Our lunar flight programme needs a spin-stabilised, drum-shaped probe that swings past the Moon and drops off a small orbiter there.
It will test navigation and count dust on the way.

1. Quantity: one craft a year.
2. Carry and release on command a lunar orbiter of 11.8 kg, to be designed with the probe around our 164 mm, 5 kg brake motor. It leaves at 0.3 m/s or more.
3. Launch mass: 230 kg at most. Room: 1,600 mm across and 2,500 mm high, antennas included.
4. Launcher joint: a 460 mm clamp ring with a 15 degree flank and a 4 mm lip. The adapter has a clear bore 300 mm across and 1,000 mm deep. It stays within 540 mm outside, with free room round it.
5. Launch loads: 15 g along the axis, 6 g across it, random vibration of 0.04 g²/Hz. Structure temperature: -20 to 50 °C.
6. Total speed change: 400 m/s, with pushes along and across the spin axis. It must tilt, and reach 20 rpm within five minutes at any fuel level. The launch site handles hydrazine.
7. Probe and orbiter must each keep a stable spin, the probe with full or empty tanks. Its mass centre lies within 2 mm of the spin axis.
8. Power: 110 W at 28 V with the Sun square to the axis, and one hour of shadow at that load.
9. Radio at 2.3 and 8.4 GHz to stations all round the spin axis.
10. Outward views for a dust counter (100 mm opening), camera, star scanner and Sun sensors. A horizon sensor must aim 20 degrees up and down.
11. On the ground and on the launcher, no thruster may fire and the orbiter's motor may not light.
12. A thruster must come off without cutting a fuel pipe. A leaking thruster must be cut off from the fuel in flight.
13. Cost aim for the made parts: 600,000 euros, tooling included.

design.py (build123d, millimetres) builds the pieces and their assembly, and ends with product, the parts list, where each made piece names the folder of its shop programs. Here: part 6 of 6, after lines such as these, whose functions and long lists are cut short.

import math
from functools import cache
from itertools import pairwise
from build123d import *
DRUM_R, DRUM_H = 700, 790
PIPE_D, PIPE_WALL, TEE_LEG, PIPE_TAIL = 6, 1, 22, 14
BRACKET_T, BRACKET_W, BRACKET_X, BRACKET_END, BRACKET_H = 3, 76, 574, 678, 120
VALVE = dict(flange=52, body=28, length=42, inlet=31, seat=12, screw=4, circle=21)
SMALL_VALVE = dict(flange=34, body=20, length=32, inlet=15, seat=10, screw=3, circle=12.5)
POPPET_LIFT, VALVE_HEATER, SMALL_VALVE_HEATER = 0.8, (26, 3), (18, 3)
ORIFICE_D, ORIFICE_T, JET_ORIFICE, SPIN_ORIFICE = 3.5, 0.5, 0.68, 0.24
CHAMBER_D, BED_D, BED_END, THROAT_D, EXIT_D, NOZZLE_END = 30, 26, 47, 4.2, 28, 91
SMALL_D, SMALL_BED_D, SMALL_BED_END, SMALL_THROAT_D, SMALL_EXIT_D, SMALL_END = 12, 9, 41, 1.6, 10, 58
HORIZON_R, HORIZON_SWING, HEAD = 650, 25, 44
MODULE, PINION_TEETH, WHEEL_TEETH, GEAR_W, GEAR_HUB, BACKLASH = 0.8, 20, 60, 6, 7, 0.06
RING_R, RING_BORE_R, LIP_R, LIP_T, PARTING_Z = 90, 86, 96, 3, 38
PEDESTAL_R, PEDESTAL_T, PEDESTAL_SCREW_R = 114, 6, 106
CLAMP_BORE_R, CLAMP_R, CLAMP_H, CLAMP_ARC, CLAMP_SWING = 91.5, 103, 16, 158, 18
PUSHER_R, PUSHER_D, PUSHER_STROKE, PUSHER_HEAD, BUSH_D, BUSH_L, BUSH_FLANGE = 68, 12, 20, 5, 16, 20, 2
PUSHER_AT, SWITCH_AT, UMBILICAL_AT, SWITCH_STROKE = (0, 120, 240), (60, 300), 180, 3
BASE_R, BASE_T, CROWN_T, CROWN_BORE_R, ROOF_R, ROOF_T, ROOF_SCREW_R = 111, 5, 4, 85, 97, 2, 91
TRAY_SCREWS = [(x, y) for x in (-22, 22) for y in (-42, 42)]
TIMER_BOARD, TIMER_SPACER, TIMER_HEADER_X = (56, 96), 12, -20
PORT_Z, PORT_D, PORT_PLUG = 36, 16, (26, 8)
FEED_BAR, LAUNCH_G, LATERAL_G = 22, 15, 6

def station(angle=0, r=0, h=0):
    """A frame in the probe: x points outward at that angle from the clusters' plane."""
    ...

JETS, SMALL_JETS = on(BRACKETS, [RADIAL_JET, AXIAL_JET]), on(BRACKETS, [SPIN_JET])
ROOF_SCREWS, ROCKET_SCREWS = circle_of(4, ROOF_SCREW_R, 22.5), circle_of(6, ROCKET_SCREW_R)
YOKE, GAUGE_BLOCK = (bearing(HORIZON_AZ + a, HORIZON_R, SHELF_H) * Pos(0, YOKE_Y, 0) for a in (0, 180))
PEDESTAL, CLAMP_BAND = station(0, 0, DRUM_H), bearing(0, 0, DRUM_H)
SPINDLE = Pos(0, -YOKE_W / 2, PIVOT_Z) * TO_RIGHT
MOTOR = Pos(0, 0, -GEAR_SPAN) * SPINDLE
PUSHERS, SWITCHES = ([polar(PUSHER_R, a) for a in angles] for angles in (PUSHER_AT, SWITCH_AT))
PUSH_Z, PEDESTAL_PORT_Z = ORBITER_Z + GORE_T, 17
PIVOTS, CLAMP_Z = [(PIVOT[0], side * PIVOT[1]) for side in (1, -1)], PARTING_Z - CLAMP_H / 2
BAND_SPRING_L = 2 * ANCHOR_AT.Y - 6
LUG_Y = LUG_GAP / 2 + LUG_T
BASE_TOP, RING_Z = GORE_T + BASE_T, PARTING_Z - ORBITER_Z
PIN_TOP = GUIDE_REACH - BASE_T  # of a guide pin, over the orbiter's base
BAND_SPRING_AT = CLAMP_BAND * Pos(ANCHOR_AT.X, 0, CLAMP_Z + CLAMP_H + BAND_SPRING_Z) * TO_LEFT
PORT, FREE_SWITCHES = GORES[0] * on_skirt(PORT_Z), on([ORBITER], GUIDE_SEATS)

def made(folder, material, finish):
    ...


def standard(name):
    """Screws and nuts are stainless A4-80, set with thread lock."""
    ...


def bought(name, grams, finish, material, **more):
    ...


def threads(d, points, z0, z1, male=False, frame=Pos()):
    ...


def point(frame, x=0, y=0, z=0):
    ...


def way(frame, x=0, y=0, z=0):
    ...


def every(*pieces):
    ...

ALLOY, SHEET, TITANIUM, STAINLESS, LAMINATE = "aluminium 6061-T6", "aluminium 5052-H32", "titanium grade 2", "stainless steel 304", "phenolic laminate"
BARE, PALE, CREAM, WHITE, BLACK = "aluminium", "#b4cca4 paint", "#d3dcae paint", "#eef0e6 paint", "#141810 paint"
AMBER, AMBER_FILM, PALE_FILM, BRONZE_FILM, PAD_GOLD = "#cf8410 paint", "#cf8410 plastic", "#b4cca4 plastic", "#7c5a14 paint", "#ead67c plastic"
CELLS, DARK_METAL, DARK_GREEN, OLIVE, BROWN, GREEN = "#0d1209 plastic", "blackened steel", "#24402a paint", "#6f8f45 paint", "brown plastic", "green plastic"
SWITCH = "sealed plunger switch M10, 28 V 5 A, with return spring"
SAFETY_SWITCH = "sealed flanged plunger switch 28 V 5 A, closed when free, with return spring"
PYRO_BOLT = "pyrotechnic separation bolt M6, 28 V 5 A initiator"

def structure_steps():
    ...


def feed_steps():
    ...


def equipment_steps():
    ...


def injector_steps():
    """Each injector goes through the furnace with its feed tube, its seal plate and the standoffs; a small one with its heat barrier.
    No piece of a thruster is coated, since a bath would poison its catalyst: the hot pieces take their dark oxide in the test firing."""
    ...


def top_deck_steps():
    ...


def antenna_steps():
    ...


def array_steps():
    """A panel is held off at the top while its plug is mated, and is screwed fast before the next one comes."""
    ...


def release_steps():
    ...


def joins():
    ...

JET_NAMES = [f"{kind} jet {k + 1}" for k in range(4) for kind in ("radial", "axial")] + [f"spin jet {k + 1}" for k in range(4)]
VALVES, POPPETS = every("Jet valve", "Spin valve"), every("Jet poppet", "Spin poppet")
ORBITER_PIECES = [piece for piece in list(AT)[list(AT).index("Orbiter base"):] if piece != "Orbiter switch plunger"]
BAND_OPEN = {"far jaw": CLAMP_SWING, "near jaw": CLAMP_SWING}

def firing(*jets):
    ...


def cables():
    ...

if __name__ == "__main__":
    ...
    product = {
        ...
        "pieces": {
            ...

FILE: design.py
            "Antenna cone": made("antenna_cone", SHEET, BRONZE_FILM),
            "Cone ring": made("cone_ring", ALLOY, BARE),
            "Cone screw, thread lock": standard("ISO4762 M4x10"),
            "Rod socket": made("rod_socket", ALLOY, BLACK),
            "Rod washer": made("rod_washer", ALLOY, BARE),
            "Socket screw, thread lock": standard("ISO4762 M4x16"),
            "Rod mast": made("rod_mast", "brass C260", "brass"),
            "Mast head": made("mast_head", "brass C260", "brass"),
            "Mast core": made("mast_core", "brass C260", "brass"),
            "Mast short": made("mast_short", "brass C360", "brass"),
            "Gap spacer": made("gap_spacer", LAMINATE, BROWN),
            "Rod feed": bought("coaxial feed for a 12 mm rigid line, SMA sockets: 2.3 GHz on the line, 8.4 GHz through its core", 45, "gold", "brass C360"),
            "Dipole sleeve": made("dipole_sleeve", "brass C360", "brass"),
            "Radome": made("radome", LAMINATE, BLACK),
            "Rod cap": made("rod_cap", ALLOY, BLACK),
            "Rod tip": made("rod_tip", LAMINATE, DARK_GREEN),
            "X-band element": bought("collinear antenna element 8.4 GHz, 12.9 x 138, with SMA socket", 40, "gold", "brass C360"),
            "Lower antenna foot": made("lower_antenna_foot", ALLOY, BLACK),
            "Upper antenna foot": made("upper_antenna_foot", ALLOY, PALE),
            "Foot screw": standard("ISO4762 M4x12"),
            "Lower stalk": made("lower_stalk", ALLOY, BARE),
            "Upper stalk": made("upper_stalk", ALLOY, CREAM),
            "Reflector": made("reflector", SHEET, OLIVE),
            "Dipole hub": made("dipole_hub", LAMINATE, CREAM),
            "Long dipole arm": made("long_dipole_arm", "brass C360", "silver"),
            "Short dipole arm": made("short_dipole_arm", "brass C360", "silver"),
            "Whip": made("whip", ALLOY, BLACK),
            "Pedestal": made("pedestal", ALLOY, BARE),
            "Pedestal screw": standard("ISO4762 M5x16"),
            "Guide pin": made("guide_pin", "stainless steel 303", "stainless steel"),
            "Pusher bush": made("pusher_bush", "phosphor bronze", "bronze"),
            "Push spring": made("push_spring", STAINLESS, "stainless steel"),
            "Pusher": made("pusher", "stainless steel 303", "stainless steel"),
            "Pusher washer": bought("large washer ISO 7093, 8.4 x 24 x 2", 6.3, "stainless steel", STAINLESS),
            "Pusher nut, thread lock": standard("ISO4032 M8"),
            "Separation switch": bought(SWITCH, 35, "stainless steel", STAINLESS, threads=threads(10, [(0, 0)], 0, -8, male=True)),
            "Switch plunger": bought(SWITCH, 3, "stainless steel", STAINLESS),
            "Umbilical plug": bought("butt connector with two spring pins, 3 A, 3 N in all, 1.5 mm of travel", 30, "nickel", "aluminium", threads=threads(10, [(0, 0)], 0, -8, male=True)),
            "Band post": made("band_post", ALLOY, BRONZE_FILM),
            "Band post screw": standard("ISO4762 M5x20"),
            "Band pivot": made("band_pivot", "stainless steel 420", "stainless steel"),
            "Clamp half": made("clamp_half", "aluminium 7075-T6", "gold anodised"),
            "Pivot clip": standard("DIN6799 6"),
            "Spring anchor": bought("tension spring anchor post M6", 7, "stainless steel", STAINLESS, threads=threads(6, [(0, 0)], 0, -12, male=True)),
            "Band spring": made("band_spring", STAINLESS, "stainless steel"),
            "Separation bolt cartridge": bought(PYRO_BOLT, 38, "stainless steel", STAINLESS, threads=threads(6, [(0, 0)], 1, LUG_Y, male=True)),
            "Separation bolt stud": bought(PYRO_BOLT, 6, "stainless steel", STAINLESS, threads=threads(6, [(0, 0)], -1, -LUG_Y - 8, male=True)),
            "Keeper nut": standard("ISO4035 M6"),
            "Band nut": standard("ISO4032 M6"),
            "Orbiter base": made("orbiter_base", ALLOY, BARE),
            "Orbiter rib": made("orbiter_rib", ALLOY, CREAM),
            "Orbiter tray": made("orbiter_tray", ALLOY, BARE),
            "Orbiter crown": made("orbiter_crown", ALLOY, BARE),
            "Retro motor": bought("solid rocket motor, 164 mm titanium case, with 12 V 4 A igniter", 5000, "titanium", TITANIUM, threads=threads(4, ROCKET_SCREWS, BASE_TOP, BASE_TOP + 8)),
            "Retro motor screw": standard("ISO4762 M4x12"),
            "Umbilical socket": bought("butt connector with a centre and a ring contact, 3 A", 12, "nickel", "aluminium", threads=threads(10, [(0, 0)], 0, BASE_T + 4, male=True)),
            "Orbiter switch": bought(SAFETY_SWITCH, 14, "stainless steel", STAINLESS),
            "Orbiter switch plunger": bought(SAFETY_SWITCH, 1.5, "stainless steel", STAINLESS),
            "Orbiter switch screw": standard("ISO4762 M3x8"),
            "Orbiter radio": bought("S-band transmitter with diplexer 12 V 4 W", 600, "gold", "aluminium", threads=threads(3, TRAY_SCREWS, 0, 8)),
            "Orbiter receiver": bought("S-band command receiver 12 V 1 W, 5 V out", 600, "gold", "aluminium", threads=threads(3, TRAY_SCREWS, 0, 8)),
            "Orbiter battery": bought("nickel-metal hydride battery pack 6 V 3 Ah, 5 high-rate sub-C cells, with thermistor and keyed plug", 600, BLACK, "aluminium", threads=threads(3, TRAY_SCREWS, 0, 8)),
            "Board spacer": bought("hexagon spacer M3 x 12, tapped through", 2, "nickel", "brass C360", threads=threads(3, [(0, 0)], 0, TIMER_SPACER)),
            "Tray screw, thread lock": standard("ISO4762 M3x8"),
            "Timer board": made("timer_board", "FR4", GREEN),
            "Timer screw": standard("ISO4762 M3x6"),
            "Port gore": made("port_gore", SHEET, CREAM),
            "Orbiter gore": made("orbiter_gore", SHEET, CREAM),
            "Orbiter arming socket": bought("jam-nut arming socket M16, 6 ways 5 A, keyed; it shorts the igniter until its plug is in", 22, "nickel", "aluminium", threads=threads(PORT_D, [(0, 0)], 0, -8, male=True) + threads(12, [(0, 0)], 2, -7)),
            "Socket nut": bought("connector lock nut M16 x 1, 19 across flats", 2, "nickel", "brass C360", threads=threads(16, [(0, 0)], 0, 3)),
            "Orbiter flight plug": bought("keyed flight plug M12, three loops of 5 A", 16, BLACK, "aluminium", threads=threads(12, [(0, 0)], 2, -6, male=True)),
            "Orbiter trim weight": made("orbiter_trim_weight", STAINLESS, "stainless steel"),
            "Belt cells": bought("indium phosphide solar cell module with blocking diode, 15 V 2 W", 40, CELLS, "glass"),
            "Shoulder cells": bought("indium phosphide solar cell module with blocking diode, 15 V 1.5 W", 30, CELLS, "glass"),
            "Gore screw, thread lock": standard("ISO7380 M3x6"),
            "Orbiter roof": made("orbiter_roof", SHEET, CREAM),
            "Roof screw, thread lock": standard("ISO7380 M3x6"),
            "Aerial base": made("aerial_base", LAMINATE, CREAM),
            "Aerial mast": made("aerial_mast", "brass C360", "silver"),
            "Aerial choke": made("aerial_choke", "brass C360", "silver"),
            "Aerial arm": made("aerial_arm", "brass C360", "silver"),
        },
        "bodies": {
            "probe": ["Thrust tube-1"],
            "orbiter": every(*ORBITER_PIECES),
            "far jaw": ["Clamp half-1", "Spring anchor-1", "Separation bolt cartridge-1", "Keeper nut-1"],
            "near jaw": ["Clamp half-2", "Spring anchor-2", "Separation bolt stud-1", "Keeper nut-2", "Band nut-1"],
            **{f"pusher {k}": [f"Pusher-{k}", f"Pusher washer-{k}", f"Pusher nut, thread lock-{k}"] for k in (1, 2, 3)},
            **{f"switch {k}": [f"Switch plunger-{k}"] for k in (1, 2)},
            **{f"orbiter switch {k}": [f"Orbiter switch plunger-{k}"] for k in (1, 2)},
            "horizon head": [*every("Sensor spindle", "Horizon sensor", "Head screw", "Sensor wheel", "Bearing inner ring"),
                             "Gear set screw, thread lock-1"],
            "horizon pinion": ["Stepper shaft-1", "Sensor pinion-1", "Gear set screw, thread lock-2"],
            **{jet: [copy] for jet, copy in zip(JET_NAMES, POPPETS)},
        },
        "joins": joins(),

        "joints": [
            *[{"name": jaw, "type": "hinge", "on": "probe", "moves": jaw, "at": point(CLAMP_BAND, *pivot, PARTING_Z), "axis": [0, 0, side],
               "range": [0, CLAMP_SWING], "holds_by": every("Separation bolt cartridge", "Separation bolt stud")}
              for jaw, pivot, side in zip(BAND_OPEN, PIVOTS, (1, -1))],
            {"name": "release", "type": "slide", "on": "probe", "moves": "orbiter", "at": point(PEDESTAL, z=PARTING_Z), "axis": [0, 0, 1],
             "range": [0, 400], "after": BAND_OPEN, "comes_out": True, "holds_by": "load"},
            *[{"name": f"pusher {k + 1}", "type": "slide", "on": "probe", "moves": f"pusher {k + 1}", "at": point(PEDESTAL, *at), "axis": [0, 0, 1],
               "range": [0, PUSHER_STROKE]} for k, at in enumerate(PUSHERS)],
            *[{"name": f"switch {k + 1}", "type": "slide", "on": "probe", "moves": f"switch {k + 1}", "at": point(PEDESTAL, *at, PUSH_Z - 15),
               "axis": [0, 0, 1], "range": [0, SWITCH_STROKE]} for k, at in enumerate(SWITCHES)],
            *[{"name": f"orbiter switch {k + 1}", "type": "slide", "on": "orbiter", "moves": f"orbiter switch {k + 1}", "at": point(at, z=PIN_TOP + 6),
               "axis": [0, 0, -1], "range": [0, SWITCH_STROKE]} for k, at in enumerate(FREE_SWITCHES)],
            {"name": "horizon scan", "type": "hinge", "on": "probe", "moves": "horizon head", "at": point(YOKE * SPINDLE), "axis": way(YOKE, 0, -1),
             "range": [-HORIZON_SWING, HORIZON_SWING]},
            {"name": "horizon pinion", "type": "hinge", "on": "probe", "moves": "horizon pinion", "at": point(YOKE * MOTOR), "axis": way(YOKE, 0, -1)},
            *[{"name": jet, "type": "slide", "on": "probe", "moves": jet, "at": point(frame, z=-20), "axis": way(frame, z=-1), "range": [0, POPPET_LIFT]}
              for jet, frame in zip(JET_NAMES, JETS + SMALL_JETS)],
        ],
        "stops": [{"joint": "release", "at": 0, "between": ["Orbiter base-1", "Pedestal-1"]},
                  *[{"joint": jaw, "at": CLAMP_SWING, "between": [half, "Band post-1"]} for jaw, half in zip(BAND_OPEN, every("Clamp half"))],
                  *[{"joint": f"pusher {k}", "at": PUSHER_STROKE, "between": [f"Pusher washer-{k}", f"Pusher bush-{k}"]} for k in (1, 2, 3)]],
        "couples": [{"follows": "horizon pinion", "drive": "horizon scan", "ratio": -WHEEL_TEETH / PINION_TEETH, "between": ["Sensor pinion-1", "Sensor wheel-1"]}],
        "followers": [*[{"joint": f"pusher {k}", "between": [f"Pusher-{k}", "Orbiter base-1"], "toward": 1} for k in (1, 2, 3)],
                      *[{"joint": f"switch {k}", "between": [f"Switch plunger-{k}", "Orbiter base-1"], "toward": 1} for k in (1, 2)],
                      *[{"joint": f"orbiter switch {k}", "between": [f"Orbiter switch plunger-{k}", f"Guide pin-{k}"], "toward": 1} for k in (1, 2)]],
        "springs": [*[{"copy": f"Push spring-{k + 1}", "from": ["probe", point(PEDESTAL, *at, PEDESTAL_T + BUSH_FLANGE)],
                       "to": [f"pusher {k + 1}", point(PEDESTAL, *at, PUSH_Z - PUSHER_HEAD)]} for k, at in enumerate(PUSHERS)],
                    {"copy": "Band spring-1", "from": ["near jaw", point(BAND_SPRING_AT, z=-BAND_SPRING_L / 2)],
                     "to": ["far jaw", point(BAND_SPRING_AT, z=BAND_SPRING_L / 2)]}],
        "drives": [{"joint": "horizon scan", "by": ["Stepper motor-1", "Stepper shaft-1"], "rated": 0.5, "peak": 0.55, "speed": 10},
                   *[{"joint": jet, "by": [valve, copy], "rated": 15, "peak": 25, "speed": 80} for jet, valve, copy in zip(JET_NAMES, VALVES, POPPETS)]],
        "cables": cables(),
        "order": [*injector_steps(), *structure_steps(), *feed_steps(), *equipment_steps(), *top_deck_steps(), *antenna_steps(),
                  *array_steps(), *release_steps(),
                  {"put": every("Hydrazine"), "in_place": "poured"}],  # it is pumped in through the fill valve
        "spins": {"axis": [0, 0, 1], "at": point(station(0, 0, DRUM_H / 2))},
        "show": [{"move": {"spin": 90, **firing("spin jet 3", "spin jet 4"), "horizon scan": HORIZON_SWING}, "seconds": 1},
                 *[{"move": {"spin": 90 + 45 * k, **firing(*jets), "horizon scan": scan * HORIZON_SWING}, "seconds": 0.45, "steady": True}
                   for k, (jets, scan) in enumerate(((("radial jet 1", "radial jet 3"), 0), (("axial jet 3", "axial jet 4"), -1),
                                                     (("axial jet 1", "axial jet 2"), -1), (("spin jet 1", "spin jet 2"), 0),
                                                     (("radial jet 2", "radial jet 4"), 0)), 1)],
                 {"move": {"spin": 365, **firing(), **BAND_OPEN}, "seconds": 0.5, "steady": True},
                 {"move": {"spin": 595, "release": 400}, "seconds": 2.3, "steady": True}],
        "balances": True,
        "stands": False,
        "tools": [{"on": "Pedestal-1", "at": point(PEDESTAL, z=PARTING_Z), "payload_kg": 11.8}],
        "spec": {"grams": 197400, "size": [None, None, 2230], "volts": 28, "watts": 110, "celsius": [-20, 50], "g2_per_hz": 0.04,
                 # The heaters warm the beds to 70 C before a burn; the chambers reach 850 C in a long one. Burns last five minutes
                 # at most; shields and thin standoffs let 45 W through, so that brackets, valves and seals stay under 90 C.
                 # The structure may be at -20 C; thermostats keep tanks, pipes and valves above 10 C.
                 "hot": {**dict.fromkeys(every("Bed heater", "Small heater"), 70), **dict.fromkeys(every("Chamber", "Small chamber"), 850)},
                 "flows": [{"of": "hydrazine", "bar": FEED_BAR, "in": point(frame, TEE_LEG - 2, 0, -BRACKET_T - valve["inlet"]), "out": point(frame, z=end - 2),
                            "open": {jet: POPPET_LIFT}, "shut": {jet: 0}, "bore": orifice}
                           for frame, valve, end, jet, orifice in ((JETS[1], VALVE, NOZZLE_END, "axial jet 1", JET_ORIFICE),
                                                                   (SMALL_JETS[0], SMALL_VALVE, SMALL_END, "spin jet 1", SPIN_ORIFICE))],
                 "loads": [{"in": "Tank half-1", "bar": FEED_BAR}, {"on": "Chamber-2", "newtons": 23, "way": [0, 0, -1]},
                           {"on": "Orbiter base-1", "newtons": round(11.8 * 9.81 * LAUNCH_G), "way": [0, 0, -1]},
                           {"on": "Orbiter base-1", "newtons": round(11.8 * 9.81 * LATERAL_G), "way": [0, 1, 0]},
                           {"on": "Tank half-1", "newtons": round(13 * 9.81 * LAUNCH_G), "way": [0, 0, -1]}]},
    }
